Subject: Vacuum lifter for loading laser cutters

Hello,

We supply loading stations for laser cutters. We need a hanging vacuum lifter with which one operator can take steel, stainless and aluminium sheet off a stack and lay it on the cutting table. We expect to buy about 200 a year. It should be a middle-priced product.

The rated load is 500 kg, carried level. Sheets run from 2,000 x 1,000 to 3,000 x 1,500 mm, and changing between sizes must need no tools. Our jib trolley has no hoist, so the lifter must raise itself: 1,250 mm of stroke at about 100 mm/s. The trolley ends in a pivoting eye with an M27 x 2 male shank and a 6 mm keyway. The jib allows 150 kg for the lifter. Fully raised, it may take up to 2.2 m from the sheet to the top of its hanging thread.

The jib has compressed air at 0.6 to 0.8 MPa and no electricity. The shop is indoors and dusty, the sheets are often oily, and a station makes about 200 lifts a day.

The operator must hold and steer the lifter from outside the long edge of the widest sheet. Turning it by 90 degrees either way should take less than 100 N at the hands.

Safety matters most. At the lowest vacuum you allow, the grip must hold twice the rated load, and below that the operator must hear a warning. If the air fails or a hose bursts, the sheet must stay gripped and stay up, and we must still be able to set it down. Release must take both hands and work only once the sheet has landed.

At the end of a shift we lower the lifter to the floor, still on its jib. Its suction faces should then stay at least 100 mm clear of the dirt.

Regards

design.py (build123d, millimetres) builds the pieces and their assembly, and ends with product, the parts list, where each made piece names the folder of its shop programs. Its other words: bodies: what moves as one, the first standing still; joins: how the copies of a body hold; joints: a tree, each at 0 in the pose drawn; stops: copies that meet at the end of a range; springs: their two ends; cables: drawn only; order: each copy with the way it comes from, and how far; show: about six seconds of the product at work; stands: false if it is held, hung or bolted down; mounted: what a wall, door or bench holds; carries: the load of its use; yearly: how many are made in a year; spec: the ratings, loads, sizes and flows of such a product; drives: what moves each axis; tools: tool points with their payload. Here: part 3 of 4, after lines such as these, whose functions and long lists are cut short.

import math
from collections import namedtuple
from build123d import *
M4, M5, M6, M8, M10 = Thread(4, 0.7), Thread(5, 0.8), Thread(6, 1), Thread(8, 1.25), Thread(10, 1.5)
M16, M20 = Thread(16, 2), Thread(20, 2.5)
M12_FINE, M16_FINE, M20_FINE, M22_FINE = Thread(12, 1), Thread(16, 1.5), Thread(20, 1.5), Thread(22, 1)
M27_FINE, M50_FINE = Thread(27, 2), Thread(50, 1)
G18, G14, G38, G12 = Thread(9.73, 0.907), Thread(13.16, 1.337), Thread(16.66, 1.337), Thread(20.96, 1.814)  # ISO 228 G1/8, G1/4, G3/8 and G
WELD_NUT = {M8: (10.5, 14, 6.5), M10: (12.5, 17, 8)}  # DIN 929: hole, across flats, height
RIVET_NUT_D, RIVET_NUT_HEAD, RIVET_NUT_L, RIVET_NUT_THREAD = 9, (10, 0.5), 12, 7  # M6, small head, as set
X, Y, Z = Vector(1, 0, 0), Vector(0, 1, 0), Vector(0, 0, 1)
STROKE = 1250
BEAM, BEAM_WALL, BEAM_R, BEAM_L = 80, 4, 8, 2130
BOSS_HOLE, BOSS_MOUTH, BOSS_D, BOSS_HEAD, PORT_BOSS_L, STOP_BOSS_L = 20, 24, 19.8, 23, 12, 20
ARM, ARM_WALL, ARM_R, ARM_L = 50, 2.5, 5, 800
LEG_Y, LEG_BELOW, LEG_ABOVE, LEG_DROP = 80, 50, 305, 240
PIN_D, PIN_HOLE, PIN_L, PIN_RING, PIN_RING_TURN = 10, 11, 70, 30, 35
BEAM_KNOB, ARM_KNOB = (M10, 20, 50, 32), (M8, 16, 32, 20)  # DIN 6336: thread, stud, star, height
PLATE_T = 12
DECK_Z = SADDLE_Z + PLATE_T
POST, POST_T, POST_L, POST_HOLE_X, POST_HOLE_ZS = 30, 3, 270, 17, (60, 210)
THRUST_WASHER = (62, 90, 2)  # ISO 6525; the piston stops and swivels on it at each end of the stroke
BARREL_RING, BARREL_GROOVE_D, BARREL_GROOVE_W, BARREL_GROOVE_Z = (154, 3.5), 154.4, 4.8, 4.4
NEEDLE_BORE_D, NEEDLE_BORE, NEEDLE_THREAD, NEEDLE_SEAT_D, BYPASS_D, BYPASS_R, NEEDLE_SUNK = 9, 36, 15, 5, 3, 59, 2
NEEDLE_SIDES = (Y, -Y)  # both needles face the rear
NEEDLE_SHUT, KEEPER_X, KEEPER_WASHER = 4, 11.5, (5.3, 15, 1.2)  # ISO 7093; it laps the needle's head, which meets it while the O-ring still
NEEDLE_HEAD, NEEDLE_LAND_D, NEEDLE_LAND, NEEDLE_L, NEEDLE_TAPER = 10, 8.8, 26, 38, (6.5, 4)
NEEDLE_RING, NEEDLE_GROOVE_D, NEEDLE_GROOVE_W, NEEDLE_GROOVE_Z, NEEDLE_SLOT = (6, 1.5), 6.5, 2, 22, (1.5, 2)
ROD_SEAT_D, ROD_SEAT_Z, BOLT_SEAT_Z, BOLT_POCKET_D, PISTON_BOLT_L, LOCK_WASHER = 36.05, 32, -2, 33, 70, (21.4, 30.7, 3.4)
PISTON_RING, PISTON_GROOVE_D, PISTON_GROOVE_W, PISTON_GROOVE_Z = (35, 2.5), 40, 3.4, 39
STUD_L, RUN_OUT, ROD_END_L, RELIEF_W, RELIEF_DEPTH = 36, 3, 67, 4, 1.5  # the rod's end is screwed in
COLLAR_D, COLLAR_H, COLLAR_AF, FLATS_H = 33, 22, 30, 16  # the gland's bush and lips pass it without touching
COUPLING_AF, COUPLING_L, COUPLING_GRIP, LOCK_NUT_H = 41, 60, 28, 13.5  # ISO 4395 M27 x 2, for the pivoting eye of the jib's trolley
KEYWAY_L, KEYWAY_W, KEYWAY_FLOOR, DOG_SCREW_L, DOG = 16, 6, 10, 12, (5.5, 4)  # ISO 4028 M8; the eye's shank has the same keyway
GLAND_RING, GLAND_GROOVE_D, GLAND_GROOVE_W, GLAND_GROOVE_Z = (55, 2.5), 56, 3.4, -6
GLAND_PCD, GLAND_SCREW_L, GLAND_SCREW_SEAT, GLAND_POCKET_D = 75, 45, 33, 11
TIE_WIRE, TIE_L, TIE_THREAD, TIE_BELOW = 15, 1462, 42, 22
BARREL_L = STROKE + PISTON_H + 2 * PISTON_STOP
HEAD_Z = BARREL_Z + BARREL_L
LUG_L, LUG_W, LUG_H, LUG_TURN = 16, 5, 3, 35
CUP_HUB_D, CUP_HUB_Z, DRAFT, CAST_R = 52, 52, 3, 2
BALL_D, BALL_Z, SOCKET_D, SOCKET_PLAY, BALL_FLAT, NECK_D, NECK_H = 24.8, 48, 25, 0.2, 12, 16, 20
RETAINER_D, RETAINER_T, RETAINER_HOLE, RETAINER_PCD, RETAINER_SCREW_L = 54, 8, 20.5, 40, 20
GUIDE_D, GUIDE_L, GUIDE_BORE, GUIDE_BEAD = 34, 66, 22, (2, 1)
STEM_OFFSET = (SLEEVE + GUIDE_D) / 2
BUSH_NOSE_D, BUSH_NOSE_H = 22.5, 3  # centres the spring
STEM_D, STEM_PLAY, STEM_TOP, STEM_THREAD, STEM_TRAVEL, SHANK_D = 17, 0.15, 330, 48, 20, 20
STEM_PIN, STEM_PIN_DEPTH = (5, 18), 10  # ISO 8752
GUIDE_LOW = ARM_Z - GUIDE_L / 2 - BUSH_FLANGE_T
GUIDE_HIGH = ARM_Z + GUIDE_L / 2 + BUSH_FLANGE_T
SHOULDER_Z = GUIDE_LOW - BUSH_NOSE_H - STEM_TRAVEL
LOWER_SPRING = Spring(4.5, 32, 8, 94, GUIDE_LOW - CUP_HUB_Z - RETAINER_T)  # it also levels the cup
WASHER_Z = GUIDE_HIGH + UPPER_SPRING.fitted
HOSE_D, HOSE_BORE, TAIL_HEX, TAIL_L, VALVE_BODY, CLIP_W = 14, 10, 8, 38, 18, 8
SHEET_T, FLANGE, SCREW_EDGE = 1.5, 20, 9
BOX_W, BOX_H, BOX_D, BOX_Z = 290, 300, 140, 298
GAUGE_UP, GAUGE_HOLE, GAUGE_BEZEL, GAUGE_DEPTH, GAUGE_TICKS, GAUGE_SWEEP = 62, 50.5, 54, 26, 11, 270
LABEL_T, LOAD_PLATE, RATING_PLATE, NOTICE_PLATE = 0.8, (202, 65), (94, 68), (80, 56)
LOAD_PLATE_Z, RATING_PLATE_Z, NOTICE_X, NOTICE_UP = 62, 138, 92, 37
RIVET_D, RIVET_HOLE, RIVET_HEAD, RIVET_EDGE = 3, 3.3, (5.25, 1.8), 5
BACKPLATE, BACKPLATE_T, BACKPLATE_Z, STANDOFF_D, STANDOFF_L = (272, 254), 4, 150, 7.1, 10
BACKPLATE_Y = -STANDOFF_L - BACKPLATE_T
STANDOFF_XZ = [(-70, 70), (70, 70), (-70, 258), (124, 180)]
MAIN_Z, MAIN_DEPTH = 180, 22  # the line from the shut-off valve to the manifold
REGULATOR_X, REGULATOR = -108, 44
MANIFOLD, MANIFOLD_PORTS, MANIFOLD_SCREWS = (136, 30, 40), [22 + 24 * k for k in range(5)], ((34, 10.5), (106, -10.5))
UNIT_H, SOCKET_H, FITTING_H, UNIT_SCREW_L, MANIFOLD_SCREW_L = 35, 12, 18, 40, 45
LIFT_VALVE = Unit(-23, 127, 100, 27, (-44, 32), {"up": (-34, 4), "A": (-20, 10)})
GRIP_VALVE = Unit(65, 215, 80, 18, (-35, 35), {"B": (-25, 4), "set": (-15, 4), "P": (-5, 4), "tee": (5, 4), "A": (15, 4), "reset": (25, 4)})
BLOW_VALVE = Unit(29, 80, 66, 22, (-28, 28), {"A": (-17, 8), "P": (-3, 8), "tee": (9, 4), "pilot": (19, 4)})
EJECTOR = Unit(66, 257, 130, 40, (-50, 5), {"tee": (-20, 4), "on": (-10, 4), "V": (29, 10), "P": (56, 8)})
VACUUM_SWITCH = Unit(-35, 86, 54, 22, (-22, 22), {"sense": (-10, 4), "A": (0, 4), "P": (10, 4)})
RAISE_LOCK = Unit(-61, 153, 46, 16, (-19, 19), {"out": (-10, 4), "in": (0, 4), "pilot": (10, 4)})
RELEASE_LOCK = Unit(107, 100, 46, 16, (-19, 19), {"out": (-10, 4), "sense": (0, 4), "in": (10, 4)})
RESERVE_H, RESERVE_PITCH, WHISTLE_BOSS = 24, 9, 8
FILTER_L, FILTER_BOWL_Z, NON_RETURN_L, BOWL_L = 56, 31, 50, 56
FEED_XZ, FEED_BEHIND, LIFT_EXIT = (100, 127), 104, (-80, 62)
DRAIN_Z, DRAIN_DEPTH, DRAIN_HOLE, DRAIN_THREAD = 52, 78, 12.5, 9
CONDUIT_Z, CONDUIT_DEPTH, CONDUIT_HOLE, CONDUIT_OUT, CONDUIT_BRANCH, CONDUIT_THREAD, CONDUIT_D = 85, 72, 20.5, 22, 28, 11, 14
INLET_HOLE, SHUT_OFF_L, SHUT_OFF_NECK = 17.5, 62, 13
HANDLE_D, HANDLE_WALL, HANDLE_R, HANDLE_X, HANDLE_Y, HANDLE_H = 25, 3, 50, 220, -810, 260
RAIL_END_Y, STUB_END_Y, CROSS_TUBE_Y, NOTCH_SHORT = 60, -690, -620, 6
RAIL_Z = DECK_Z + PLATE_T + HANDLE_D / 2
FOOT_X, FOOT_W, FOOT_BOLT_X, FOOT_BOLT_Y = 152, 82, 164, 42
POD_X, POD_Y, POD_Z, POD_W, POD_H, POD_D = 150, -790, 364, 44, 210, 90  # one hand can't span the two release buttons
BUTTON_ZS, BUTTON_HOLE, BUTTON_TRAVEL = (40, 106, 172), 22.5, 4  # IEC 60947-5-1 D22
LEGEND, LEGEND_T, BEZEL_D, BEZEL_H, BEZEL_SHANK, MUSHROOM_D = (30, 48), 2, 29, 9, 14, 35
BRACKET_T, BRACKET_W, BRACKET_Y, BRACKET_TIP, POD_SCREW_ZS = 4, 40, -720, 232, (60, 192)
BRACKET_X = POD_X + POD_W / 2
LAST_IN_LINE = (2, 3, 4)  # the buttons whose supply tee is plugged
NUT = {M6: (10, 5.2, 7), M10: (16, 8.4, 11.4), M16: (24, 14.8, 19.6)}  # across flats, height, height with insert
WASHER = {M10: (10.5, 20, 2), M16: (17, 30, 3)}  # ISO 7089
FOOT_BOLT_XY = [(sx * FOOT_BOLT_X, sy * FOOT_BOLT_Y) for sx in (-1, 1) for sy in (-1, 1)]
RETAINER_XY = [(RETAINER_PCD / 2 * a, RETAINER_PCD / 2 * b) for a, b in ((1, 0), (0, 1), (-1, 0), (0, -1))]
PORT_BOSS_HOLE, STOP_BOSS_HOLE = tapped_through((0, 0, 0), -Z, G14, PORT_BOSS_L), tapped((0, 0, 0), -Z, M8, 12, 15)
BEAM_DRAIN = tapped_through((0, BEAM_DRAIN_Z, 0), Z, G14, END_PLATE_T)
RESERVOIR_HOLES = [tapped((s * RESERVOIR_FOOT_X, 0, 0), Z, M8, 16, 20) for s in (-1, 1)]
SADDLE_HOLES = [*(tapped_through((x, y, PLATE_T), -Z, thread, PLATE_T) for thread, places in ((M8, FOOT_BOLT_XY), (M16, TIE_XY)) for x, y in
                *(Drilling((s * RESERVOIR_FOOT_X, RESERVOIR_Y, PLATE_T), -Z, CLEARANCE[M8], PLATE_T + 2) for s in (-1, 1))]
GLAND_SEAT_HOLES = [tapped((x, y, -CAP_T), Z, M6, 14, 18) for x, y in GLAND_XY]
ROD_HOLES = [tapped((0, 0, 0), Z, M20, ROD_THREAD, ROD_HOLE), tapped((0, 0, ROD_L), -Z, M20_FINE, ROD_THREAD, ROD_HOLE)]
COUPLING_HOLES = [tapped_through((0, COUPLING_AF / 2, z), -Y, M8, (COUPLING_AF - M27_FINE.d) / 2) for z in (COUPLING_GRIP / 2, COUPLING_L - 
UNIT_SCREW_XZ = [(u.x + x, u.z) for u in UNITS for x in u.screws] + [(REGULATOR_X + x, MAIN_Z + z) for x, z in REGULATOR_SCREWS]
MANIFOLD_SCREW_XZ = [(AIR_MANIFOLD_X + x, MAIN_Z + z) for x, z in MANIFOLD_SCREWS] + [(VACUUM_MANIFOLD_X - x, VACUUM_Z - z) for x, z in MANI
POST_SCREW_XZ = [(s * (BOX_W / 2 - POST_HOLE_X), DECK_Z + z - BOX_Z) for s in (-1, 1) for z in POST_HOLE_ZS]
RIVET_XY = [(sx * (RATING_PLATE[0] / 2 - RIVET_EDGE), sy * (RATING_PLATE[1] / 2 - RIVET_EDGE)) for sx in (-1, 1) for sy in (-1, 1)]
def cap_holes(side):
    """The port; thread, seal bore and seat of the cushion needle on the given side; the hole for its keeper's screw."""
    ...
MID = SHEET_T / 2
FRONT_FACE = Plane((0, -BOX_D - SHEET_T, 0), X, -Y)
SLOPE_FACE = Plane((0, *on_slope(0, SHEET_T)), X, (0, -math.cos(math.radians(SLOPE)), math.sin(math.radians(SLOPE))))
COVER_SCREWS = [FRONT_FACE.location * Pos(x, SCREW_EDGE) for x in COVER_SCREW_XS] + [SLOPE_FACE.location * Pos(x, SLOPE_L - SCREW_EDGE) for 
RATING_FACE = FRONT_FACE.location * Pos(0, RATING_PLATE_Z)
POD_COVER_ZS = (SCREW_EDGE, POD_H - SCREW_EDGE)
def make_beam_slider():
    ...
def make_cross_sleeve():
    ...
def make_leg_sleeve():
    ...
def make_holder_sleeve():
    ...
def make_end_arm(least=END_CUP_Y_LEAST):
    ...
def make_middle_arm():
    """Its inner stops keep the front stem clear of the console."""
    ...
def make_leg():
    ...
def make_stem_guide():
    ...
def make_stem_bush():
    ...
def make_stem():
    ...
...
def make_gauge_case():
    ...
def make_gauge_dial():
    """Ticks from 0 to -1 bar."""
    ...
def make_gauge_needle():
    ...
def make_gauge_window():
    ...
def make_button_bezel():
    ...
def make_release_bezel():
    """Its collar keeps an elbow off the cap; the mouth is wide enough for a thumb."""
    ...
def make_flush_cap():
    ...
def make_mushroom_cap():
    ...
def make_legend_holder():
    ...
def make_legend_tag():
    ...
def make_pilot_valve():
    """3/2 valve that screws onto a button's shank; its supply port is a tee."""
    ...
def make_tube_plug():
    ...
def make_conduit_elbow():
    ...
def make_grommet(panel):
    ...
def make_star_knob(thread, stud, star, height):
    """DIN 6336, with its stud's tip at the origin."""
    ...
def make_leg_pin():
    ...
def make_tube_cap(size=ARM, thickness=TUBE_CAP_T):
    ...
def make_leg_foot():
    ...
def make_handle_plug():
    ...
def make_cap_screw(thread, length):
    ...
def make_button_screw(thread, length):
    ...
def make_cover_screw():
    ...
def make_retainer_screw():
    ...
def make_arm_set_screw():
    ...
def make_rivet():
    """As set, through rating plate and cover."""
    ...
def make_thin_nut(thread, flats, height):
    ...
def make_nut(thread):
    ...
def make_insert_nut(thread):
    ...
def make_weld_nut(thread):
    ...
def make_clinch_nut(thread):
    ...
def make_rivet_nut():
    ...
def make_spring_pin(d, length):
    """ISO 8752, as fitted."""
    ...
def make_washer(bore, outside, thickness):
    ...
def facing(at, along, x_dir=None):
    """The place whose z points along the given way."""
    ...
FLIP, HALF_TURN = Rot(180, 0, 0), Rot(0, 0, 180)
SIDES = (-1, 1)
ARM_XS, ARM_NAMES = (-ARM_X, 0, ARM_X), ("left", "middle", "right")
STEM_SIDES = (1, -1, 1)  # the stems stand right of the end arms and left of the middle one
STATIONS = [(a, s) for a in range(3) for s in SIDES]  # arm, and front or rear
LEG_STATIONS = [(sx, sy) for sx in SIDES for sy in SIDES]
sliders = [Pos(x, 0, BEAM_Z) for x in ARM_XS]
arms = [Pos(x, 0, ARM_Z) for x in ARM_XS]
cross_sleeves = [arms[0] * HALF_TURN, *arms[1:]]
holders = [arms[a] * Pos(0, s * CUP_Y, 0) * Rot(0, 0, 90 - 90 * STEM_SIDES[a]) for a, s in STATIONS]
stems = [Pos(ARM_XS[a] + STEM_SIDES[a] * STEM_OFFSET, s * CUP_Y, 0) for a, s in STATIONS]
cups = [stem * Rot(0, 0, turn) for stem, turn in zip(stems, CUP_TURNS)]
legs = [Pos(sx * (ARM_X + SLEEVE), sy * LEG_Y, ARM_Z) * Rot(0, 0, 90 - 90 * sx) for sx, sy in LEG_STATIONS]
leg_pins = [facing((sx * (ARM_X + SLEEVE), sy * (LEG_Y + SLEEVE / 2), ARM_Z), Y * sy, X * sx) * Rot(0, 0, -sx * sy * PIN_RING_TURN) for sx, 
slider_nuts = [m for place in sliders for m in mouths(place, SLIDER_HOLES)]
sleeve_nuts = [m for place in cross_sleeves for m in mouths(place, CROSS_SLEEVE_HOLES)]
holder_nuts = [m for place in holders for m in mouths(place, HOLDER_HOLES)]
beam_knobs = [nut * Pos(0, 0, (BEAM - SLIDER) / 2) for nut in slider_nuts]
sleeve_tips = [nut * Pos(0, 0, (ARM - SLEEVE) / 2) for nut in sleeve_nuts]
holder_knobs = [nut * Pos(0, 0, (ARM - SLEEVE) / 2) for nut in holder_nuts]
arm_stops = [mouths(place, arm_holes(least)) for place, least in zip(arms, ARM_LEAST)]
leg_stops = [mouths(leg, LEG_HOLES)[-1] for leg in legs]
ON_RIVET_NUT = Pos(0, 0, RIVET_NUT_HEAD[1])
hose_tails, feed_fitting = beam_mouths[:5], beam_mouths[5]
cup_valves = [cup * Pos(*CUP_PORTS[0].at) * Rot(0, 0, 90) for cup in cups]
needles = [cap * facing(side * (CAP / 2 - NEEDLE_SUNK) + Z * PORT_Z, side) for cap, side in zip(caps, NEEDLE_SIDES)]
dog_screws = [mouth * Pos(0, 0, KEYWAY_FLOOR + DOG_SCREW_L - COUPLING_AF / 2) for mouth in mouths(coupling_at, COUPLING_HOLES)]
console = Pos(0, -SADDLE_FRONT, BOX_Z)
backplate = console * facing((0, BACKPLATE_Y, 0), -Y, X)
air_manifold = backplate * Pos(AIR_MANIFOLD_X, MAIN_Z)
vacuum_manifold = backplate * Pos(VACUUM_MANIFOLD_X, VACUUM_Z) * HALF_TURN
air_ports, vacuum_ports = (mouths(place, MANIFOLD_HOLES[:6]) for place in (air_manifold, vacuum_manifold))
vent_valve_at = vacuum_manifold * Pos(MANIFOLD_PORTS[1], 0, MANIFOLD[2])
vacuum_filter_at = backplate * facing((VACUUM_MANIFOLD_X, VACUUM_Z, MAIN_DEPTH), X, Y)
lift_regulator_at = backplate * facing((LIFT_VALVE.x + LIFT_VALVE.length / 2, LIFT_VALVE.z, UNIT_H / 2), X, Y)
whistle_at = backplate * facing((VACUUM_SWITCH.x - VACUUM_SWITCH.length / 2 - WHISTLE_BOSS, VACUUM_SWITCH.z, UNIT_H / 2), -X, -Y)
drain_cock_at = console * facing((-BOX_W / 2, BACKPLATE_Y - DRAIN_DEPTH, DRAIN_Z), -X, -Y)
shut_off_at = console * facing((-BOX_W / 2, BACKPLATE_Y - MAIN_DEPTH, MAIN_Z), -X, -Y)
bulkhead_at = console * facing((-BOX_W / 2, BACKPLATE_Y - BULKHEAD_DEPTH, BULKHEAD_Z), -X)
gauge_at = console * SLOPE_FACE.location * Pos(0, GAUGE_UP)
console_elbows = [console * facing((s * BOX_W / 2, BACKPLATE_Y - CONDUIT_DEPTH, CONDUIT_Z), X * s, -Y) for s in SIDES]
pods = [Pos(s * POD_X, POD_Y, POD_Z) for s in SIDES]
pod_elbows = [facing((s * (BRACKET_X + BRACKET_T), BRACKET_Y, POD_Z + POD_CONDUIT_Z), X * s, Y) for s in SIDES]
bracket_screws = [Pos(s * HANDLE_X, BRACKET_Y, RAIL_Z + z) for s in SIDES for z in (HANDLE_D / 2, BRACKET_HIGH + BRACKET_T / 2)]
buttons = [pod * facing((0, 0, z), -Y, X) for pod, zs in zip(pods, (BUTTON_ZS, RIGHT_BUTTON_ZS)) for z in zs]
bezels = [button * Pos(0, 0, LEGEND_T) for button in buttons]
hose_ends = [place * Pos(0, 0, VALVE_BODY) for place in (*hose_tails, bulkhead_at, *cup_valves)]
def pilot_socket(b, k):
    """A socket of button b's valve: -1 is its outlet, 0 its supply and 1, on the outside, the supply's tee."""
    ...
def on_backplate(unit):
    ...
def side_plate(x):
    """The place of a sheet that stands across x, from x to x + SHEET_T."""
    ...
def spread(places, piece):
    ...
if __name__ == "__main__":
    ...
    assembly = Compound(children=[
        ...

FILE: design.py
        *spread(hose_ends, make_hose_end()),  # Hose end
        *spread([end * Pos(0, 0, CLIP_W) for end in hose_ends], make_hose_clip()),  # Hose clip
        # arms and legs
        *spread(sliders, make_beam_slider()),  # Beam slider
        *spread(slider_nuts, make_weld_nut(M10)),  # Slider weld nut
        *spread(beam_knobs, make_star_knob(*BEAM_KNOB)),  # Beam knob
        *spread(cross_sleeves, make_cross_sleeve()),  # Cross sleeve
        *spread(sleeve_nuts, make_weld_nut(M8)),  # Sleeve weld nut
        *spread(sleeve_tips[:2] + sleeve_tips[4:], make_star_knob(*ARM_KNOB)),  # Arm knob
        *spread([tip * Pos(0, 0, 12) for tip in sleeve_tips[2:4]], make_arm_set_screw()),  # Arm set screw
        *spread(arms[::2], make_end_arm()),  # End arm
        arms[1] * make_middle_arm(),  # Middle arm-1
        *spread([place for stops in arm_stops for place in stops], make_rivet_nut()),  # Arm rivet nut
        *spread([place * ON_RIVET_NUT for stops in arm_stops for place in stops[:2]], make_cap_screw(M6, 12)),  # Outer stop screw
        *spread([place * ON_RIVET_NUT for stops in arm_stops for place in stops[2:]], make_cap_screw(M6, 12)),  # Inner stop screw
        *spread([arms[a] * facing((0, s * ARM_L / 2, 0), Y * s, X) for a, s in STATIONS], make_tube_cap()),  # Arm cap
        *spread(legs, make_leg_sleeve()),  # Leg sleeve
        *spread(legs, make_leg()),  # Leg
        *spread([leg * Pos(0, 0, LEG_ABOVE) for leg in legs], make_tube_cap()),  # Leg cap
        *spread([leg * Pos(0, 0, -LEG_BELOW) * FLIP for leg in legs], make_leg_foot()),  # Leg foot
        *spread(leg_stops, make_rivet_nut()),  # Leg rivet nut
        *spread([place * ON_RIVET_NUT for place in leg_stops], make_cap_screw(M6, 12)),  # Leg stop screw
        *spread(leg_pins, make_leg_pin()),  # Leg pin
        # holders, stems and cups
        *spread(holders, make_holder_sleeve()),  # Holder sleeve
        *spread(holder_nuts, make_weld_nut(M8)),  # Holder weld nut
        *spread(holder_knobs, make_star_knob(*ARM_KNOB)),  # Holder knob
        *spread([holder * Pos(STEM_OFFSET, 0, 0) for holder in holders], make_stem_guide()),  # Stem guide
        *spread([holder * Pos(STEM_OFFSET, 0, 0) * end * Pos(0, 0, GUIDE_L / 2) for holder in holders for end in (FLIP, Pos())], make_stem_bush()),  # Stem bush
        *spread([stem * Pos(0, 0, SHOULDER_Z) for stem in stems], make_stem()),  # Stem
        *spread([stem * Pos(0, 0, BALL_Z) for stem in stems], make_ball_end()),  # Ball end
        *spread([stem * facing((0, 0, SHOULDER_Z - STEM_PIN_DEPTH), X) for stem in stems], make_spring_pin(*STEM_PIN)),  # Stem pin
        *spread([stem * Pos(0, 0, GUIDE_LOW - LOWER_SPRING.fitted) for stem in stems], make_lower_spring()),  # Lower spring
        *spread([stem * Pos(0, 0, GUIDE_HIGH) for stem in stems], make_upper_spring()),  # Upper spring
        *spread([stem * Pos(0, 0, GUIDE_HIGH + BUSH_NOSE_H) for stem in stems], make_stop_sleeve()),  # Stop sleeve
        *spread([stem * Pos(0, 0, WASHER_Z) for stem in stems], make_washer(*WASHER[M16])),  # Stem washer
        *spread([stem * Pos(0, 0, WASHER_Z + WASHER[M16][2]) for stem in stems], make_nut(M16)),  # Stem nut
        *spread([stem * Pos(0, 0, WASHER_Z + WASHER[M16][2] + NUT[M16][1]) * Rot(0, 0, 30) for stem in stems], make_insert_nut(M16)),  # Stem lock nut
        *spread(cups, make_cup_plate()),  # Cup plate
        *spread([stem * Rot(0, 0, LUG_TURN) for stem in stems], make_sealing_ring()),  # Sealing ring
        *spread([cup * Pos(0, 0, CUP_HUB_Z) for cup in cups], make_ball_retainer()),  # Ball retainer
        *spread([cup * Pos(x, y, CUP_HUB_Z + RETAINER_T) for cup in cups for x, y in RETAINER_XY], make_retainer_screw()),  # Retainer screw
        *spread(cup_valves, make_cup_valve()),  # Cup valve
        # console
        console * make_console_shell(),  # Console shell-1
        console * side_plate(-BOX_W / 2) * make_console_left_side(),  # Console left side-1
        console * side_plate(BOX_W / 2 - SHEET_T) * make_console_right_side(),  # Console right side-1
        console * make_console_cover(),  # Console cover-1
        *spread([console * place * Pos(0, 0, -2 * SHEET_T) * FLIP for place in COVER_SCREWS], make_clinch_nut(M4)),  # Cover clinch nut
        *spread([console * place for place in COVER_SCREWS], make_cover_screw()),  # Cover screw
        *spread([console * facing((x, -SHEET_T, z), -Y) for x, z in POST_SCREW_XZ], make_clinch_nut(M6)),  # Console clinch nut
        *spread([console * facing((x, POST_T, z), Y) for x, z in POST_SCREW_XZ], make_cap_screw(M6, 10)),  # Console screw
        *spread([console * facing((x, 0, z), -Y) for x, z in STANDOFF_XZ], make_washer(M5.d, STANDOFF_D, STANDOFF_L)),  # Standoff
        *spread([console * facing((FEED_XZ[0], 0, FEED_XZ[1]), Y), console * Pos(LIFT_EXIT[0], BACKPLATE_Y - LIFT_EXIT[1], BOX_H)], make_grommet(SHEET_T)),  # Grommet
        console * FRONT_FACE.location * Pos(0, LOAD_PLATE_Z) * make_load_plate(),  # Load plate-1
        console * RATING_FACE * make_rating_plate(),  # Rating plate-1
        *spread([console * RATING_FACE * Pos(x, y, LABEL_T) for x, y in RIVET_XY], make_rivet()),  # Plate rivet
        *spread([console * SLOPE_FACE.location * Pos(s * NOTICE_X, NOTICE_UP) for s in SIDES], make_notice_plate()),  # Notice plate
        gauge_at * make_gauge_case(),  # Gauge case-1
        gauge_at * Pos(0, 0, 1) * make_gauge_dial(),  # Gauge dial-1
        gauge_at * Pos(0, 0, 2) * Rot(0, 0, -45) * make_gauge_needle(),  # Gauge needle-1
        gauge_at * Pos(0, 0, 4) * make_gauge_window(),  # Gauge window-1
        gauge_at * Pos(0, 0, -SHEET_T) * FLIP * make_washer(M50_FINE.d, 58, 6),  # Gauge ring-1
        backplate * make_backplate(),  # Backplate-1
        backplate * Pos(*FEED_XZ) * make_grommet(BACKPLATE_T),  # Backplate grommet-1
        *spread([backplate * Pos(x, z) for x, z in STANDOFF_XZ], make_button_screw(M5, 10)),  # Backplate screw
        *spread([air_manifold, vacuum_manifold], make_manifold()),  # Manifold
        *spread([backplate * Pos(x, z, MANIFOLD[2]) for x, z in MANIFOLD_SCREW_XZ], make_cap_screw(M4, MANIFOLD_SCREW_L)),  # Manifold screw
        *spread([air_ports[2], vacuum_ports[5]], make_fitting(4)),  # Fitting 4
        *spread([air_ports[3], air_ports[5], vacuum_ports[3]], make_fitting(8)),  # Fitting 8
        *spread([air_ports[0], air_ports[1], vacuum_ports[4]], make_fitting(10)),  # Fitting 10
        *spread([vacuum_ports[1], feed_fitting], make_fitting(12)),  # Fitting 12
        air_ports[4] * make_reserve_valve(),  # Reserve valve-1
        vent_valve_at * make_vent_valve(),  # Vent valve-1
        backplate * Pos(REGULATOR_X, MAIN_Z) * make_filter_regulator(),  # Filter regulator-1
        on_backplate(LIFT_VALVE) * make_lift_valve(),  # Lift valve-1
        lift_regulator_at * make_lift_regulator(),  # Lift regulator-1
        on_backplate(RAISE_LOCK) * make_raise_lock(),  # Raise lock-1
        on_backplate(RELEASE_LOCK) * make_release_lock(),  # Release lock-1
        on_backplate(VACUUM_SWITCH) * make_vacuum_switch(),  # Vacuum switch-1
        whistle_at * make_whistle(),  # Whistle-1
        on_backplate(GRIP_VALVE) * make_grip_valve(),  # Grip valve-1
        on_backplate(BLOW_VALVE) * make_blow_valve(),  # Blow-off valve-1
        on_backplate(EJECTOR) * make_ejector(),  # Ejector-1

        *spread([backplate * Pos(x, z, UNIT_H) for x, z in UNIT_SCREW_XZ], make_cap_screw(M4, UNIT_SCREW_L)),  # Valve screw
        vacuum_filter_at * make_vacuum_filter(),  # Vacuum filter-1
        vacuum_filter_at * Pos(0, 0, FILTER_L) * make_non_return_valve(),  # Non-return valve-1
        shut_off_at * make_shut_off_valve(),  # Shut-off valve-1
        shut_off_at * Pos(0, 0, SHUT_OFF_L) * make_shut_off_knob(),  # Shut-off knob-1
        drain_cock_at * make_drain_cock(),  # Drain cock-1
        drain_cock_at * Pos(0, 0, -SHEET_T) * FLIP * make_thin_nut(M12_FINE, 17, 5),  # Drain cock nut-1
        bulkhead_at * make_bulkhead_tail(),  # Bulkhead tail-1
        bulkhead_at * Pos(0, 0, -SHEET_T) * FLIP * make_thin_nut(M16_FINE, 22, 5),  # Bulkhead nut-1
        *spread(console_elbows + pod_elbows, make_conduit_elbow()),  # Conduit elbow
        *spread([place * Pos(0, 0, -t) * FLIP for places, t in ((console_elbows, SHEET_T), (pod_elbows, SHEET_T + BRACKET_T)) for place in places], make_thin_nut(M20_FINE, 24, 5)),  # Conduit nut
        # handle and button boxes
        *spread([Pos(s * HANDLE_X, 0, RAIL_Z) for s in SIDES], make_handle()),  # Handle
        Pos(0, CROSS_TUBE_Y, RAIL_Z) * Rot(90, 0, 0) * make_cross_tube(),  # Cross tube-1
        *spread([turn * Pos(FOOT_X, 0, DECK_Z) for turn in (HALF_TURN, Pos())], make_handle_foot()),  # Handle foot
        *spread([Pos(x, y, DECK_Z + PLATE_T) for x, y in FOOT_BOLT_XY], make_cap_screw(M8, 25)),  # Foot screw
        *spread([facing((s * HANDLE_X, y, RAIL_Z + z), Y) for s in SIDES for y, z in ((RAIL_END_Y, 0), (STUB_END_Y, HANDLE_H))], make_handle_plug()),  # Handle plug
        *spread([Pos(s * BRACKET_X, BRACKET_Y, RAIL_Z) * Rot(0, 0, -90 * s) for s in SIDES], make_button_bracket()),  # Button bracket
        *spread(bracket_screws, make_button_screw(M6, 40)),  # Bracket screw
        *spread([screw * Pos(0, 0, -HANDLE_D - BRACKET_T) * FLIP for screw in bracket_screws], make_insert_nut(M6)),  # Bracket nut
        pods[0] * make_left_button_box(),  # Left button box-1
        pods[1] * make_right_button_box(),  # Right button box-1
        *spread([pod * side_plate(s * (POD_W - SHEET_T) / 2 - MID) for pod, s in zip(pods, SIDES)], make_button_box_outer_side()),  # Button box outer side
        *spread([pod * side_plate(-s * (POD_W - SHEET_T) / 2 - MID) for pod, s in zip(pods, SIDES)], make_button_box_inner_side()),  # Button box inner side
        *spread([pod * facing((0, POD_D, 0), Y, -X) for pod in pods], make_button_box_cover()),  # Button box cover
        *spread([pod * facing((0, POD_D - SHEET_T, z), -Y) for pod in pods for z in POD_COVER_ZS], make_clinch_nut(M4)),  # Box clinch nut
        *spread([pod * facing((0, POD_D + SHEET_T, z), Y) for pod in pods for z in POD_COVER_ZS], make_cover_screw()),  # Box cover screw
        *spread([facing((s * (BRACKET_X - SHEET_T), BRACKET_Y, POD_Z + z), X * -s) for s in SIDES for z in POD_SCREW_ZS], make_clinch_nut(M5)),  # Side clinch nut
        *spread([facing((s * (BRACKET_X + BRACKET_T), BRACKET_Y, POD_Z + z), X * s) for s in SIDES for z in POD_SCREW_ZS], make_button_screw(M5, 8)),  # Box screw
        *spread(buttons, make_legend_holder()),  # Legend holder
        *spread(buttons, make_legend_tag()),  # Legend tag
        *spread([bezels[0], bezels[3]], make_release_bezel()),  # Release bezel
        bezels[1] * make_button_bezel(),  # Flush bezel-1
        *spread([bezels[2], bezels[4]], make_button_bezel()),  # Mushroom bezel
        *spread([bezels[0], bezels[3]], make_flush_cap()),  # Release button
        bezels[1] * make_flush_cap(),  # Grip button-1
        *spread([bezels[2], bezels[4]], make_mushroom_cap()),  # Lift button
        *spread([button * Pos(0, 0, -SHEET_T) for button in buttons], make_pilot_valve()),  # Pilot valve
        *spread([pilot_socket(b, 1) for b in LAST_IN_LINE], make_tube_plug()),  # Tube plug
    ])


# ================================================================ product
def made(name, material, finish, **more):
    return {name: {"folder": name.lower().replace(" ", "_").replace("-", "_"), "material": material, "finish": finish, **more}}


def bought(name, what, finish=None, material=None, **more):
    return {name: {"bought": what, **({"finish": finish} if finish else {}), **({"material": material} if material else {}), **more}}


def screwed(male, thread, start, end):
    start, end = ((0, 0, p) if isinstance(p, (int, float)) else p for p in (start, end))
    return {"male": male, "d": thread.d, "pitch": thread.pitch, "from": list(start), "to": list(end)}


def hole_threads(holes):
    return [screwed(False, h.thread, h.at, Vector(h.at) + h.along * h.thread_depth) for h in holes if h.thread]


def of(name, *numbers):
    return [f"{name}-{n}" for n in numbers]


def first(name, count):
    return of(name, *range(1, count + 1))


def nth(name, index, each=1):
    """The copies that belong to the station with this index."""
    return of(name, *range(index * each + 1, (index + 1) * each + 1))


def point(place):
    return list(place.position)


def way(place, sign=1):
    return list(Plane(place).z_dir * sign)


S235, S355, DC01, ALU, BRONZE, NBR = "mild steel S235", "structural steel S355", "steel DC01", "aluminium 6061-T6", "phosphor bronze", "rubber NBR"
ZINC, SILVER, YELLOW, GREY, BLUE, BLACK = "zinc steel", "#c9ced4 paint", "#f4c400 paint", "#c2bab4 paint", "#0a66e6 plastic", "black plastic"
OPERATOR, MUSHROOM = "22 mm push-button operator, flush, spring return", "22 mm push-button operator, 35 mm mushroom, spring return"
GUARDED = "22 mm push-button operator, flush, with guard collar, spring return"
GAUGE, SHUT_OFF, LEGEND_SET = "vacuum gauge 50 mm, 0 to -1 bar, panel mount", "3/2 rotary shut-off valve G3/8 with detent and inlet plug, 1 MPa", "legend holder 30 x 48 for 22 mm buttons"
HOSE = "#b9c2bd plastic"
G14_STUB = [screwed(True, G14, 0, -8)]

PIECES = [
    made("Coupling", "steel C45", ZINC, threads=[screwed(False, M27_FINE, 0, COUPLING_L), *hole_threads(COUPLING_HOLES)]),
    made("Rod end", "alloy steel 42CrMo4", ZINC, threads=[screwed(True, M20_FINE, -STUD_L, -RUN_OUT), screwed(True, M27_FINE, COLLAR_H + RELIEF_W, COLLAR_H + ROD_END_L)]),
    made("Piston rod", "hardened shaft steel", "chrome", threads=hole_threads(ROD_HOLES)),
    made("Piston", ALU, "aluminium"),
    made("Barrel", "aluminium 6063-T6", "#dedcd9 paint"),
    made("Bottom cap", ALU, GREY, threads=hole_threads(cap_holes(NEEDLE_SIDES[0]))),
    made("Top cap", ALU, GREY, threads=hole_threads(cap_holes(NEEDLE_SIDES[1]) + GLAND_SEAT_HOLES)),
    made("Cushion needle", "brass C360", "brass", threads=[screwed(True, M12_FINE, 0, -NEEDLE_HEAD)]),
    made("Gland", ALU, GREY),
    made("Gland bush", BRONZE, "bronze"),
    made("Tie rod", S355, ZINC, threads=[screwed(True, M16, z, z + TIE_THREAD) for z in (0, TIE_L - TIE_THREAD)]),
    made("Saddle", S235, YELLOW, threads=hole_threads(SADDLE_HOLES)),
    made("Saddle pad", S235, YELLOW),
    made("Console post", S235, YELLOW),
    made("U-bolt", S235, ZINC),
    made("Beam", S355, SILVER),
    made("Port boss", S235, SILVER, threads=[screwed(False, G14, 0, -PORT_BOSS_L)]),
    made("Stop boss", S235, SILVER, threads=hole_threads([STOP_BOSS_HOLE])),
    made("Beam end plate", S235, SILVER, threads=hole_threads([BEAM_DRAIN])),
    made("Beam slider", S355, ZINC),
    made("Cross sleeve", S355, ZINC),
    made("End arm", S355, ZINC),
    made("Middle arm", S355, ZINC),
    made("Leg sleeve", S355, ZINC),
    made("Leg", S355, ZINC),
    made("Holder sleeve", S355, ZINC),
    made("Stem guide", S235, ZINC),
    made("Stem bush", BRONZE, "bronze"),
    made("Stem", "steel C45", ZINC, threads=[screwed(True, M16, STEM_TOP - SHOULDER_Z - STEM_THREAD, STEM_TOP - SHOULDER_Z)]),
    made("Ball end", "steel C45", ZINC),
    made("Lower spring", "spring steel", ZINC),
    made("Upper spring", "spring steel", ZINC),
    made("Stop sleeve", S235, ZINC),
    made("Cup plate", "aluminium A356", "aluminium"),
    made("Sealing ring", NBR, BLUE),
    made("Ball retainer", "free-cutting steel 11SMnPb30", ZINC),
    made("Console shell", DC01, YELLOW),
    made("Console left side", DC01, YELLOW),
    made("Console right side", DC01, YELLOW),
    made("Console cover", DC01, YELLOW),
    made("Load plate", "aluminium 5052-H32", "white paint"),
    made("Rating plate", "aluminium 5052-H32", "white paint"),
    made("Notice plate", "aluminium 5052-H32", "white paint"),
    made("Backplate", "aluminium 5052-H32", "aluminium"),
    made("Manifold", ALU, "aluminium"),
    made("Handle", S355, YELLOW),
    made("Cross tube", S355, YELLOW),
    made("Handle foot", S235, YELLOW),
    made("Button bracket", S235, YELLOW),
    made("Left button box", DC01, YELLOW),
    made("Right button box", DC01, YELLOW),
    made("Button box outer side", DC01, YELLOW),
    made("Button box inner side", DC01, YELLOW),
    made("Button box cover", DC01, YELLOW),
    bought("Coupling lock nut", "thin nut ISO 8675 M27x2", ZINC, "steel", threads=[screwed(False, M27_FINE, 0, LOCK_NUT_H)]),
    bought("Coupling set screw", f"dog-point set screw ISO 4028 M8x{DOG_SCREW_L}", "blackened steel", "steel", threads=[screwed(True, M8, 0, DOG[1] - DOG_SCREW_L)]),
    bought("Stem pin", "slotted spring pin ISO 8752 {}x{}".format(*STEM_PIN), "blackened steel", "spring steel"),
    *(bought(name, "wedge-lock washer pair M20", ZINC, "steel") for name in ("Piston lock washer", "Rod end lock washer")),
    bought("Thrust washer", "PTFE-lined steel thrust washer ISO 6525 {} x {} x {}".format(*THRUST_WASHER), "dark grey paint", "steel"),
    bought("Keeper washer", "large washer ISO 7093 M5", ZINC, "steel"),
    bought("Piston bolt", f"ISO4762 M20x{PISTON_BOLT_L}"),
    *(bought(name, "ORING {}x{}".format(*size), material=NBR) for name, size in (("Piston O-ring", PISTON_RING), ("Barrel O-ring", BARREL_RING), ("Needle O-ring", NEEDLE_RING), ("Gland O-ring", GLAND_RING))),
    bought("Wear band", "split piston guide band 160 x 15 x 1.5", "white plastic", "acetal (POM)", flexible=True),
    bought("Piston seal", "piston lip seal 160 x 146 x 7, NBR", "black rubber", NBR),
    bought("Cushion seal", "cushion lip seal 50 x 60 x 4.4, NBR", "black rubber", NBR),
    bought("Rod seal", "rod lip seal 36 x 46 x 7, NBR", "black rubber", NBR),
    bought("Rod wiper", "rod wiper ISO 6195 A 36 x 44 x 5/8, NBR", "black rubber", NBR),
    bought("Gland screw", f"ISO4762 M6x{GLAND_SCREW_L}"),
    *(bought(name, "ISO7089 M16") for name in ("Tie rod washer", "Stem washer")),
    *(bought(name, "ISO4032 M16") for name in ("Tie rod nut", "Stem nut")),
    *(bought(name, "ISO7040 M16") for name in ("Tie rod lock nut", "Stem lock nut")),
    bought("Holding valve", "pilot-operated check valve G1/2, banjo, tube 10, pilot 4, gauge port 4 with 0.3 mm restrictor, 1 MPa", BLACK, "aluminium", grams=110, threads=[screwed(True, G12, 0, -12)]),
    bought("Breather", "sintered breather G1/2", "brass", "brass", threads=[screwed(True, G12, 0, -11)]),
    bought("U-bolt washer", "ISO7089 M10"),
    bought("U-bolt nut", "ISO7040 M10"),
    bought("Beam stop screw", "ISO4762 M8x10"),
    bought("Hose tail", "hose tail G1/4 x 10", "brass", "brass", threads=G14_STUB),
    bought("Hose end", "wire-reinforced vacuum hose 10 x 14", HOSE, "TPU"),
    bought("Hose clip", "worm-drive hose clip 10 to 16", "stainless steel", "stainless steel 304"),
    bought("Slider weld nut", "weld nut DIN 929 M10", ZINC, S235, threads=[screwed(False, M10, -1, WELD_NUT[M10][2])]),
    *(bought(name, "weld nut DIN 929 M8", ZINC, S235, threads=[screwed(False, M8, -1, WELD_NUT[M8][2])]) for name in ("Sleeve weld nut", "Holder weld nut")),
    bought("Beam knob", "star knob screw DIN 6336 50 M10x20, steel stud", BLACK, "steel", grams=55, threads=[screwed(True, M10, 0, BEAM_KNOB[1])]),
    *(bought(name, "star knob screw DIN 6336 32 M8x16, steel stud", BLACK, "steel", grams=22, threads=[screwed(True, M8, 0, ARM_KNOB[1])]) for name in ("Arm knob", "Holder knob")),
    bought("Arm set screw", "ISO4026 M8x12"),
    *(bought(name, "rivet nut M6, small head, knurled", ZINC, "steel", threads=[screwed(False, M6, RIVET_NUT_THREAD - RIVET_NUT_L, -RIVET_NUT_L)]) for name in ("Arm rivet nut", "Leg rivet nut")),
    *(bought(name, "ISO4762 M6x12") for name in ("Outer stop screw", "Inner stop screw", "Leg stop screw")),
    *(bought(name, "ribbed tube cap 50 x 50", BLUE, "LDPE") for name in ("Arm cap", "Leg cap")),
    bought("Leg foot", "ribbed tube foot 50 x 50", BLACK, "LDPE"),
    bought("Leg pin", "detent pin 10 x 70 with pull ring", ZINC, "steel"),
    bought("Retainer screw", f"ISO10642 M5x{RETAINER_SCREW_L}"),
    bought("Cup valve", "mini ball valve G1/4 with hose tail 10", "chrome", "brass", threads=[screwed(True, G14, 0, -9)]),
    *(bought(name, "CLINCH M4") for name in ("Cover clinch nut", "Box clinch nut")),
    *(bought(name, "ISO7045 M4x8") for name in ("Cover screw", "Box cover screw")),
    bought("Console clinch nut", "CLINCH M6"),
    bought("Side clinch nut", "CLINCH M5"),
    bought("Console screw", "ISO4762 M6x10"),
    bought("Standoff", f"STANDOFF M5x{STANDOFF_L}"),
    *(bought(name, f"grommet 18 for hole 24, panel {panel}", "black rubber", "rubber EPDM") for name, panel in (("Grommet", SHEET_T), ("Backplate grommet", BACKPLATE_T))),
    bought("Gauge case", GAUGE, BLACK, "ABS", grams=70, threads=[screwed(True, M50_FINE, 0, -GAUGE_DEPTH)]),
    bought("Gauge dial", GAUGE, "white paint", "aluminium"),
    bought("Gauge needle", GAUGE, "black paint", "aluminium"),
    bought("Gauge window", GAUGE, "clear", "acrylic"),
    bought("Gauge ring", "panel ring nut M50x1", BLACK, "PA6", threads=[screwed(False, M50_FINE, 0, 6)]),
    *(bought(name, "ISO7380 M5x10") for name in ("Backplate screw", "Keeper screw")),
    bought("Manifold screw", f"ISO4762 M4x{MANIFOLD_SCREW_L}"),
    bought("Plate rivet", f"RIVET {RIVET_D}x{LABEL_T + SHEET_T:g}"),
    *(bought(f"Fitting {tube}", f"push-in fitting G1/4 for tube {tube}", "nickel", "brass", threads=G14_STUB) for tube in (4, 8, 10, 12)),
    bought("Port plug", "blanking plug G1/4", "nickel", "brass", threads=G14_STUB),
    bought("Filter regulator", "air filter-regulator G3/8 with gauge and drain socket, 0.05 to 0.85 MPa, 1500 l/min", "light grey paint", "aluminium", grams=380, threads=[screwed(False, G38, (SHEET_T - BOX_W / 2 - REGULATOR_X, 0, MAIN_DEPTH), (13 + SHEET_T - BOX_W / 2 - REGULATOR_X, 0, MAIN_DEPTH))]),
    bought("Lift valve", "3/2 air-piloted valve, spring return, with supply and exhaust throttles, 1000 l/min, 0.8 MPa", "aluminium", "aluminium", grams=300,
           threads=[screwed(False, G14, (LIFT_VALVE.length / 2, 0, UNIT_H / 2), (LIFT_VALVE.length / 2 - 11, 0, UNIT_H / 2))]),
    bought("Lift regulator", "relieving pressure regulator G1/4, tube 10, 800 l/min, lockable, set to 0.42 MPa", "light grey paint", "aluminium", grams=130, threads=G14_STUB),
    bought("Raise lock", "3/2 air-piloted valve, normally open, tube 4, 0.8 MPa", "dark grey plastic", "acetal (POM)", grams=45),
    bought("Release lock", "3/2 pressure-decay sensing valve, opens under 0.04 MPa, tube 4, 0.8 MPa", "dark grey plastic", "acetal (POM)", grams=45),
    bought("Vacuum switch", "pneumatic 3/2 vacuum switch, normally open, shuts at -60 kPa, tube 4, 0.8 MPa", "dark grey plastic", "acetal (POM)", grams=70,
           threads=[screwed(False, G18, (-VACUUM_SWITCH.length / 2 - WHISTLE_BOSS, 0, UNIT_H / 2), (-VACUUM_SWITCH.length / 2, 0, UNIT_H / 2))]),
    bought("Whistle", "air whistle G1/8, 85 dB, 10 l/min, sounds above 0.3 MPa", "brass", "brass", threads=[screwed(True, G18, 0, -6)]),
    bought("Reserve valve", "check valve G1/4 with twin outlet for tube 4, 1 MPa", "nickel", "brass", threads=G14_STUB),
    bought("Air reservoir", "air reservoir 2 l, 1.6 MPa, with feet, drain plug and socket for tube 4", "aluminium", "aluminium", grams=1500, threads=hole_threads(RESERVOIR_HOLES)),
    bought("Drain cock", "bulkhead drain cock M12x1, tube 6, 1 MPa", "brass", "brass", threads=[screwed(True, M12_FINE, 0, -DRAIN_THREAD)]),
    bought("Drain cock nut", "thin nut M12x1, 17 across flats", "brass", "brass", threads=[screwed(False, M12_FINE, 0, 5)]),
    bought("Grip valve", "5/2 bistable air-piloted valve, tube 4, 0.8 MPa", "aluminium", "aluminium", grams=100),
    bought("Vent valve", "2/2 air-piloted poppet valve G1/4, normally shut, vacuum-tight, with inlet filter, pilot 4, gauge port 4 with 0.3 mm restrictor, 1000 l/min, 0.8 MPa", "aluminium", "aluminium", grams=50, threads=G14_STUB),
    bought("Blow-off valve", "2/2 air-piloted poppet valve, normally shut, vacuum-tight, 2 s off-delay, 700 l/min, 0.8 MPa", "aluminium", "aluminium", grams=160),
    bought("Ejector", "multi-stage vacuum ejector with air-piloted supply valve and silencer, -90 kPa, 700 l/min", "dark grey plastic", "PPS-GF40", grams=480),
    bought("Valve screw", f"ISO4762 M4x{UNIT_SCREW_L}"),
    bought("Vacuum filter", "vacuum filter G1/4, 40 micron", "light grey plastic", "PC", grams=110, threads=[screwed(True, G14, 0, -9), screwed(False, G14, FILTER_L, FILTER_L - 11)]),
    bought("Non-return valve", "vacuum non-return valve G1/4, tube 10", "brass", "brass", grams=70, threads=[screwed(True, G14, 0, -9)]),
    bought("Shut-off valve", SHUT_OFF, "light grey paint", "aluminium", grams=280, threads=[screwed(True, G38, 0, -12)]),
    bought("Shut-off knob", SHUT_OFF, BLACK, "PA6", grams=20),
    bought("Bulkhead tail", "bulkhead union M16x1.5, tube 10 to hose tail 10", "brass", "brass", threads=[screwed(True, M16_FINE, 0, -9)]),
    bought("Bulkhead nut", "thin nut M16x1.5, 22 across flats", "brass", "brass", threads=[screwed(False, M16_FINE, 0, 5)]),
    bought("Conduit elbow", "elbow cable gland M20x1.5, 10 to 14", BLACK, "PA6", threads=[screwed(True, M20_FINE, 0, -CONDUIT_THREAD)]),
    bought("Conduit nut", "gland lock nut M20x1.5", BLACK, "PA6", threads=[screwed(False, M20_FINE, 0, 5)]),
    *(bought(name, "ISO4762 M8x25") for name in ("Foot screw", "Reservoir screw")),
    bought("Bracket screw", "ISO7380 M6x40"),
    bought("Bracket nut", "ISO7040 M6"),
    bought("Handle plug", "ribbed tube plug 25", BLACK, "LDPE"),
    bought("Box screw", "ISO7380 M5x8"),
    bought("Legend holder", LEGEND_SET, BLACK, "PA6"),
    bought("Legend tag", LEGEND_SET, "white plastic", "PA6"),
    bought("Flush bezel", OPERATOR, BLACK, "PA6", threads=[screwed(True, M22_FINE, 0, -BEZEL_SHANK)]),
    bought("Release bezel", GUARDED, BLACK, "PA6", threads=[screwed(True, M22_FINE, 0, -BEZEL_SHANK)]),
    bought("Release button", GUARDED, "#e23a46 plastic", "PA6"),
    bought("Grip button", OPERATOR, "#2fae7d plastic", "PA6"),
    bought("Mushroom bezel", MUSHROOM, "chrome", "zinc", threads=[screwed(True, M22_FINE, 0, -BEZEL_SHANK)]),
    bought("Lift button", MUSHROOM, BLACK, "PA6"),
    bought("Pilot valve", "3/2 pilot valve for 22 mm operators, tube 4, 0.8 MPa", "dark grey plastic", "acetal (POM)", grams=50, threads=[screwed(False, M22_FINE, 0, 2 - BEZEL_SHANK)]),
    bought("Tube plug", "blanking plug for 4 mm push-in sockets", "#c0281e plastic", "PA6"),
]

# ---------------------------------------------------------------- order of assembly
ABOVE, BELOW, FRONT, REAR, LEFT, RIGHT = [0, 0, 1], [0, 0, -1], [0, -1, 0], [0, 1, 0], [-1, 0, 0], [1, 0, 0]
OUTWARD = {-1: LEFT, 1: RIGHT}
ENDWARD = {-1: FRONT, 1: REAR}


def put(copies, side=None, travel=40):
    copies = [copies] if isinstance(copies, str) else list(copies)
    return {"put": copies, **({"from": side, "travel": travel} if side else {})}


def each(copies, places, travel=40, sign=1):
    return [put(copy, way(place, sign), travel) for copy, place in zip(copies, places)]


def group(name, *steps):
    return {"group": name, "steps": list(steps)}


def cup_steps(k):
    n = k + 1
    return group(f"cup {n}", put(f"Cup plate-{n}"), put(f"Sealing ring-{n}", BELOW), put(f"Ball end-{n}", ABOVE), put(f"Ball retainer-{n}", ABOVE, 90),
                 put(nth("Retainer screw", k, 4), ABOVE), put([f"Cup valve-{n}", f"Port plug-{n + 2}"], ABOVE), put(f"Hose end-{n + 6}", ABOVE), put(f"Hose clip-{n + 6}", ABOVE), put(f"Stem-{n}", ABOVE),
                 put(f"Stem pin-{n}", RIGHT, 25), put(f"Lower spring-{n}", ABOVE, 290))


def holder_steps(k):
    n, side = k + 1, STEM_SIDES[STATIONS[k][0]]
    low, high = nth("Stem bush", k, 2)
    return group(f"holder {n}", put(f"Holder sleeve-{n}"), put(f"Stem guide-{n}", OUTWARD[side]), put(f"Holder weld nut-{n}", OUTWARD[-side]), put(low, BELOW), put(high, ABOVE))


ARM_COPIES = ("End arm-1", "Middle arm-1", "End arm-2")
ARM_CLAMPS = (of("Arm knob", 1, 2), of("Arm set screw", 1, 2), of("Arm knob", 3, 4))
ARM_LEGS = ((0, 1), (), (2, 3))


def arm_steps(a):
    """The carriage is welded and plated, then arm, legs, holders and cups go on."""
    n, inner, stations = a + 1, way(sleeve_nuts[2 * a]), (2 * a, 2 * a + 1)
    steps = [put(f"Cross sleeve-{n}"), put(nth("Sleeve weld nut", a, 2), inner), put(f"Beam slider-{n}", ABOVE), put(f"Slider weld nut-{n}", FRONT),
             *(put(f"Leg sleeve-{k + 1}", OUTWARD[LEG_STATIONS[k][0]]) for k in ARM_LEGS[a]),
             put(ARM_COPIES[a], FRONT, 560), put(ARM_CLAMPS[a], inner),
             put(nth("Arm rivet nut", a, 4)[:2], ABOVE), put(nth("Arm rivet nut", a, 4)[2:], BELOW), put(nth("Inner stop screw", a, 2), BELOW)]
    for k in ARM_LEGS[a]:
        steps += [put(f"Leg-{k + 1}", BELOW, 360), put(f"Leg foot-{k + 1}", BELOW), put(f"Leg cap-{k + 1}", ABOVE),
                  *(put(f"{name}-{k + 1}", way(leg_stops[k]), 20) for name in ("Leg rivet nut", "Leg stop screw")), put(f"Leg pin-{k + 1}", way(leg_pins[k]), PIN_L + 10)]
    for k in stations:
        m, end = k + 1, ENDWARD[STATIONS[k][1]]
        steps += [put(f"@holder {m}", end, 120), put(f"Holder knob-{m}", way(holder_knobs[k])), put(f"Outer stop screw-{m}", ABOVE), put(f"Arm cap-{m}", end),
                  put(f"@cup {m}", BELOW, 220), put(f"Stop sleeve-{m}", ABOVE, 140), put(f"Upper spring-{m}", ABOVE, 140),
                  *(put(f"{name}-{m}", ABOVE, 50) for name in ("Stem washer", "Stem nut", "Stem lock nut"))]
    return [*map(cup_steps, stations), *map(holder_steps, stations), group(f"{ARM_NAMES[a]} arm", *steps)]


POD_COPIES = ("Left button box-1", "Right button box-1")
BUTTON_COPIES = [("Release bezel-1", "Release button-1"), ("Flush bezel-1", "Grip button-1"), ("Mushroom bezel-1", "Lift button-1"), ("Release bezel-2", "Release button-2"), ("Mushroom bezel-2", "Lift button-2")]
POD_BUTTONS = ((0, 1, 2), (3, 4))


def cap_steps(k):
    n, name, inside = k + 1, ("Bottom cap", "Top cap")[k], (ABOVE, BELOW)[k]
    return [group(f"needle {n}", put(f"Cushion needle-{n}"), put(f"Needle O-ring-{n}", way(needles[k], -1))),
            group(name.lower(), put(f"{name}-1"), put(f"Barrel O-ring-{n}", inside), put(f"Cushion seal-{n}", inside), put(f"Thrust washer-{n}", inside),
                  put(f"@needle {n}", REAR, 50), put(f"Keeper washer-{n}", REAR), put(f"Keeper screw-{n}", REAR))]


def pod_steps(k):
    n, out, inward = k + 1, OUTWARD[SIDES[k]], OUTWARD[-SIDES[k]]
    steps = [put(POD_COPIES[k]), put(nth("Box clinch nut", k, 2), FRONT, 10), put(f"Button box outer side-{n}", out), put(nth("Side clinch nut", k, 2), inward, 50), put(f"Button box inner side-{n}", inward)]
    for b in POD_BUTTONS[k]:
        steps += [put([f"Legend holder-{b + 1}", f"Legend tag-{b + 1}"], FRONT), put(BUTTON_COPIES[b], FRONT), put(f"Pilot valve-{b + 1}", REAR, 100)]
    return group(f"button box {n}", *steps, put([f"Tube plug-{m + 1}" for m, b in enumerate(LAST_IN_LINE) if b in POD_BUTTONS[k]], REAR, 60))


def pod_fitting(k):
    n, out, inward = k + 1, OUTWARD[SIDES[k]], OUTWARD[-SIDES[k]]
    return [put(f"@button box {n}", inward, 30), put(nth("Box screw", k, 2), out), put(f"Conduit elbow-{n + 2}", out),
            {"put": [f"Conduit nut-{n + 2}"], "path": [[-12 * SIDES[k], 0, 0], [0, 0, 60], [0, 50, 0]]}, put(f"Button box cover-{n}", REAR), put(nth("Box cover screw", k, 2), REAR)]


# Piston bolt and rod end are tightened against each other to 200 N m, with anaerobic adhesive, so nothing grips the chrome.
# The coupling is screwed on until its lower set screw drops into the keyway; its lock nut then takes 200 N m.
# A clamp draws each cup 15 mm toward its holder while the stem's nut is started; the nut then sets the springs, with a key in the stem.
# Tie rod nuts and all screws take thread locker, pipe threads sealant; seals, thrust washers and the cups' ball seats are greased.
ORDER = [
    *(step for a in range(3) for step in arm_steps(a)),
    group("beam", put("Beam-1"), put("Beam end plate-1", LEFT), put("Beam end plate-2", RIGHT),
          put([*first("Port boss", 4), *first("Stop boss", 2)], ABOVE), put([*of("Port boss", 5, 6), *of("Stop boss", 3, 4)], REAR), put("Port plug-1", LEFT), put("Port plug-2", RIGHT)),
    group("piston", put("Piston-1"), put("Piston O-ring-1", ABOVE, 50), put("Piston seal-1", BELOW), put("Piston seal-2", ABOVE), {"put": ["Wear band-1"], "in_place": "opened"},
          put("Piston rod-1", ABOVE, 60), put("Rod end lock washer-1", ABOVE), put("Rod end-1", ABOVE, 50), put("Piston lock washer-1", BELOW), put("Piston bolt-1", BELOW, 120)),
    group("gland", put("Gland-1"), put("Gland bush-1", BELOW, 50), put("Rod seal-1", ABOVE), put("Rod wiper-1", ABOVE), put("Gland O-ring-1", BELOW)),
    *cap_steps(0), *cap_steps(1),
    group("saddle", put("Saddle-1"), put(first("Saddle pad", 2), BELOW), put(first("Console post", 2), ABOVE)),
    group("cylinder", put("Barrel-1"), put("@piston", ABOVE, BARREL_L + 40), put("@bottom cap", BELOW, 60), put("@top cap", ABOVE, 230), put("@gland", ABOVE, 190), put(first("Gland screw", 4), ABOVE, 60),
          put("@saddle", BELOW, 60), put(first("Tie rod", 4), ABOVE, TIE_L + 20), put(first("Tie rod lock nut", 4), BELOW), put(first("Tie rod washer", 4), ABOVE), put(first("Tie rod nut", 4), ABOVE),
          put("Holding valve-1", LEFT), put("Breather-1", LEFT, 14)),
    group("air manifold", put("Manifold-1"), put("Fitting 10-1", LEFT), put(["Fitting 10-2", "Fitting 4-1", *of("Fitting 8", 1, 2), "Reserve valve-1"], FRONT)),
    group("vacuum manifold", put("Manifold-2"), put("Vent valve-1", FRONT), put(["Fitting 4-2", "Fitting 8-3", "Fitting 10-3", "Fitting 12-1"], FRONT), put("Vacuum filter-1", RIGHT), put("Non-return valve-1", RIGHT)),
    group("lift valve", put("Lift valve-1"), put("Lift regulator-1", RIGHT)),
    group("vacuum switch", put("Vacuum switch-1"), put("Whistle-1", LEFT)),
    group("valve plate", put("Backplate-1"), put("Backplate grommet-1", FRONT), *(put(f"@{name}", FRONT, 60) for name in ("air manifold", "vacuum manifold", "lift valve", "vacuum switch")),
          put(["Filter regulator-1", "Grip valve-1", "Blow-off valve-1", "Ejector-1", "Raise lock-1", "Release lock-1"], FRONT, 60),
          put([*first("Manifold screw", 4), *first("Valve screw", len(UNIT_SCREW_XZ))], FRONT, 60)),
    group("cover", put("Console cover-1"), put(["Load plate-1", "Rating plate-1"], FRONT), put(first("Plate rivet", 4), FRONT), put(first("Notice plate", 2), way(gauge_at)),
          put(["Gauge case-1", "Gauge dial-1", "Gauge needle-1", "Gauge window-1"], way(gauge_at), 60), put("Gauge ring-1", way(gauge_at, -1), 50)),
    group("console", put("Console shell-1"), *each(first("Cover clinch nut", 6), COVER_SCREWS, 10, -1), put(first("Console clinch nut", 4), FRONT), put(first("Standoff", 4), REAR),
          put("Console left side-1", LEFT), put("Console right side-1", RIGHT), put("Grommet-1", REAR), put("Grommet-2", ABOVE), put("@valve plate", FRONT, 160), put(first("Backplate screw", 4), FRONT, 150),
          put(["Shut-off valve-1", "Shut-off knob-1"], LEFT), put("Bulkhead tail-1", LEFT), put("Bulkhead nut-1", RIGHT, 20), put("Hose end-6", LEFT), put("Hose clip-6", LEFT),
          put("Drain cock-1", LEFT), put("Drain cock nut-1", RIGHT, 22), put("Conduit elbow-1", LEFT), put("Conduit nut-1", RIGHT, 12), put("Conduit elbow-2", RIGHT), put("Conduit nut-2", LEFT, 12)),
    pod_steps(0), pod_steps(1),
    group("handle", put("Cross tube-1"), put("Handle-1", LEFT), put("Handle-2", RIGHT), put(first("Handle foot", 2), BELOW),
          put("Button bracket-1", RIGHT, 70), put("Button bracket-2", LEFT, 70), put(first("Bracket screw", 4), ABOVE, 50), put(first("Bracket nut", 4), BELOW),
          put(first("Handle plug", 4), REAR), *pod_fitting(0), *pod_fitting(1)),
    put("@beam"), put("@middle arm", RIGHT, BEAM_L / 2 + 60), put("Beam knob-2", FRONT),
    put(of("Hose tail", 1, 2, 3, 4), ABOVE), put(["Hose tail-5", "Fitting 12-2", *of("Beam stop screw", 3, 4)], REAR),
    put(first("Hose end", 4), ABOVE), put(first("Hose clip", 4), ABOVE), put("Hose end-5", REAR), put("Hose clip-5", REAR),
    put("@left arm", LEFT, 130), put("@right arm", RIGHT, 130), put(of("Beam knob", 1, 3), FRONT), put(of("Beam stop screw", 1, 2), ABOVE),
    put("@cylinder", ABOVE, 60), put(first("U-bolt", 4), BELOW, 140), put(first("U-bolt washer", 8), ABOVE), put(first("U-bolt nut", 8), ABOVE),
    put("Air reservoir-1", ABOVE), put(first("Reservoir screw", 2), BELOW),
    put("@handle", ABOVE, 30), put(first("Foot screw", 4), ABOVE), put("@console", ABOVE, 320), put(first("Console screw", 4), REAR, 15),
    put("@cover", FRONT, 50), *each(first("Cover screw", 6), COVER_SCREWS, 20), put("Coupling lock nut-1", ABOVE, 60), put("Coupling-1", ABOVE), *each(first("Coupling set screw", 2), dog_screws, 20),
]

# ---------------------------------------------------------------- bodies and joints
KNOB_OUT = 10 * 360  # ten turns take a knob off its thread
BUTTON_NAMES = ("left release", "grip", "raise", "right release", "lower")
MOVING = {
    "hanger": ["Coupling-1", *first("Coupling set screw", 2), "Coupling lock nut-1", "Rod end-1", "Rod end lock washer-1", "Piston rod-1", "Piston-1", "Piston lock washer-1", "Piston bolt-1",
               "Piston O-ring-1", "Wear band-1", *first("Piston seal", 2)],
    "shut-off knob": ["Shut-off knob-1"],
    "gauge needle": ["Gauge needle-1"],
    **{f"{name} button": [copies[1]] for name, copies in zip(BUTTON_NAMES, BUTTON_COPIES)}}
JOINTS = [
    # The swivel is passive: piston and rod turn in their seals, and at the stroke's ends on a thrust washer. The supply hose would end it after a turn or so
    {"name": "lift", "type": "turn-slide", "on": "hanger", "moves": "frame", "at": [0, 0, HEAD_Z], "axis": ABOVE, "range": [-STROKE, 0]},
    {"name": "shut-off", "type": "hinge", "on": "frame", "moves": "shut-off knob", "at": point(shut_off_at), "axis": LEFT, "range": [0, 90], "holds_by": ["Shut-off valve-1", "Shut-off knob-1"]},
    {"name": "gauge", "type": "hinge", "on": "frame", "moves": "gauge needle", "at": point(gauge_at), "axis": way(gauge_at), "range": [0, GAUGE_SWEEP], "holds_by": "load"},
    *({"name": name, "type": "slide", "on": "frame", "moves": f"{name} button", "at": point(place), "axis": REAR, "range": [0, BUTTON_TRAVEL]} for name, place in zip(BUTTON_NAMES, bezels))]
STOPS, SPRINGS = [], []

JOINS = [
    ["Gland bush-1", "Gland-1", "press"], ["Backplate grommet-1", "Backplate-1", "snap"],
    *([copy, "Beam-1", "weld"] for copy in first("Beam end plate", 2) + first("Port boss", 6) + first("Stop boss", 4)),  # TIG, airtight
    *([copy, "Saddle-1", "weld"] for copy in first("Saddle pad", 2) + first("Console post", 2)),  # MIG
    *([copy, "Console shell-1", "weld"] for copy in ("Console left side-1", "Console right side-1")),  # TIG, ground flush
    *([copy, "Console shell-1", "press"] for copy in first("Cover clinch nut", 6) + first("Console clinch nut", 4) + first("Standoff", 4)),
    *([copy, "Console shell-1", "snap"] for copy in first("Grommet", 2)),
    *([copy, "Console cover-1", "glue"] for copy in ("Load plate-1", *first("Notice plate", 2))),
    *([end, tail, "press"] for end, tail in zip(first("Hose end", 12), [*first("Hose tail", 5), "Bulkhead tail-1", *first("Cup valve", 6)])),
    *([clip, end, "clamp"] for clip, end in zip(first("Hose clip", 12), first("Hose end", 12))),
    ["Thrust washer-1", "Bottom cap-1", "glue"], ["Thrust washer-2", "Top cap-1", "glue"],  # by their steel backs
    *([plug, f"Pilot valve-{b + 1}", "press"] for plug, b in zip(first("Tube plug", 3), LAST_IN_LINE)),  # held by the socket's collet
    *([seal, seat, "snap"] for seal, seat in (("Wear band-1", "Piston-1"), ("Piston seal-1", "Piston-1"), ("Piston seal-2", "Piston-1"), ("Rod seal-1", "Gland-1"), ("Rod wiper-1", "Gland-1"), ("Gland O-ring-1", "Gland-1")))]


def stop(joint, at, *between):
    STOPS.append({"joint": joint, "at": at, "between": list(between)})


def clamp_knob(name, on, copy, place, thread):
    MOVING[name] = [copy]
    JOINTS.append({"name": name, "type": "screw", "on": on, "moves": name, "at": point(place), "axis": way(place), "pitch": thread.pitch, "range": [0, KNOB_OUT], "comes_out": True})


stop("lift.slide", 0, "Piston-1", "Thrust washer-1")
stop("lift.slide", -STROKE, "Piston-1", "Thrust washer-2")

NEEDLE_RANGE = [360 * out / M12_FINE.pitch for out in (NEEDLE_SUNK - NEEDLE_SHUT, NEEDLE_SUNK)]
for k, cap in enumerate(("Bottom cap-1", "Top cap-1")):
    n, name = k + 1, f"cushion {k + 1}"
    MOVING[name] = [f"Cushion needle-{n}", f"Needle O-ring-{n}"]
    JOINTS.append({"name": name, "type": "screw", "on": "frame", "moves": name, "at": point(needles[k]), "axis": REAR, "pitch": M12_FINE.pitch, "range": NEEDLE_RANGE})
    for at, copy in zip(NEEDLE_RANGE, (cap, f"Keeper washer-{n}")):
        stop(name, at, f"Cushion needle-{n}", copy)
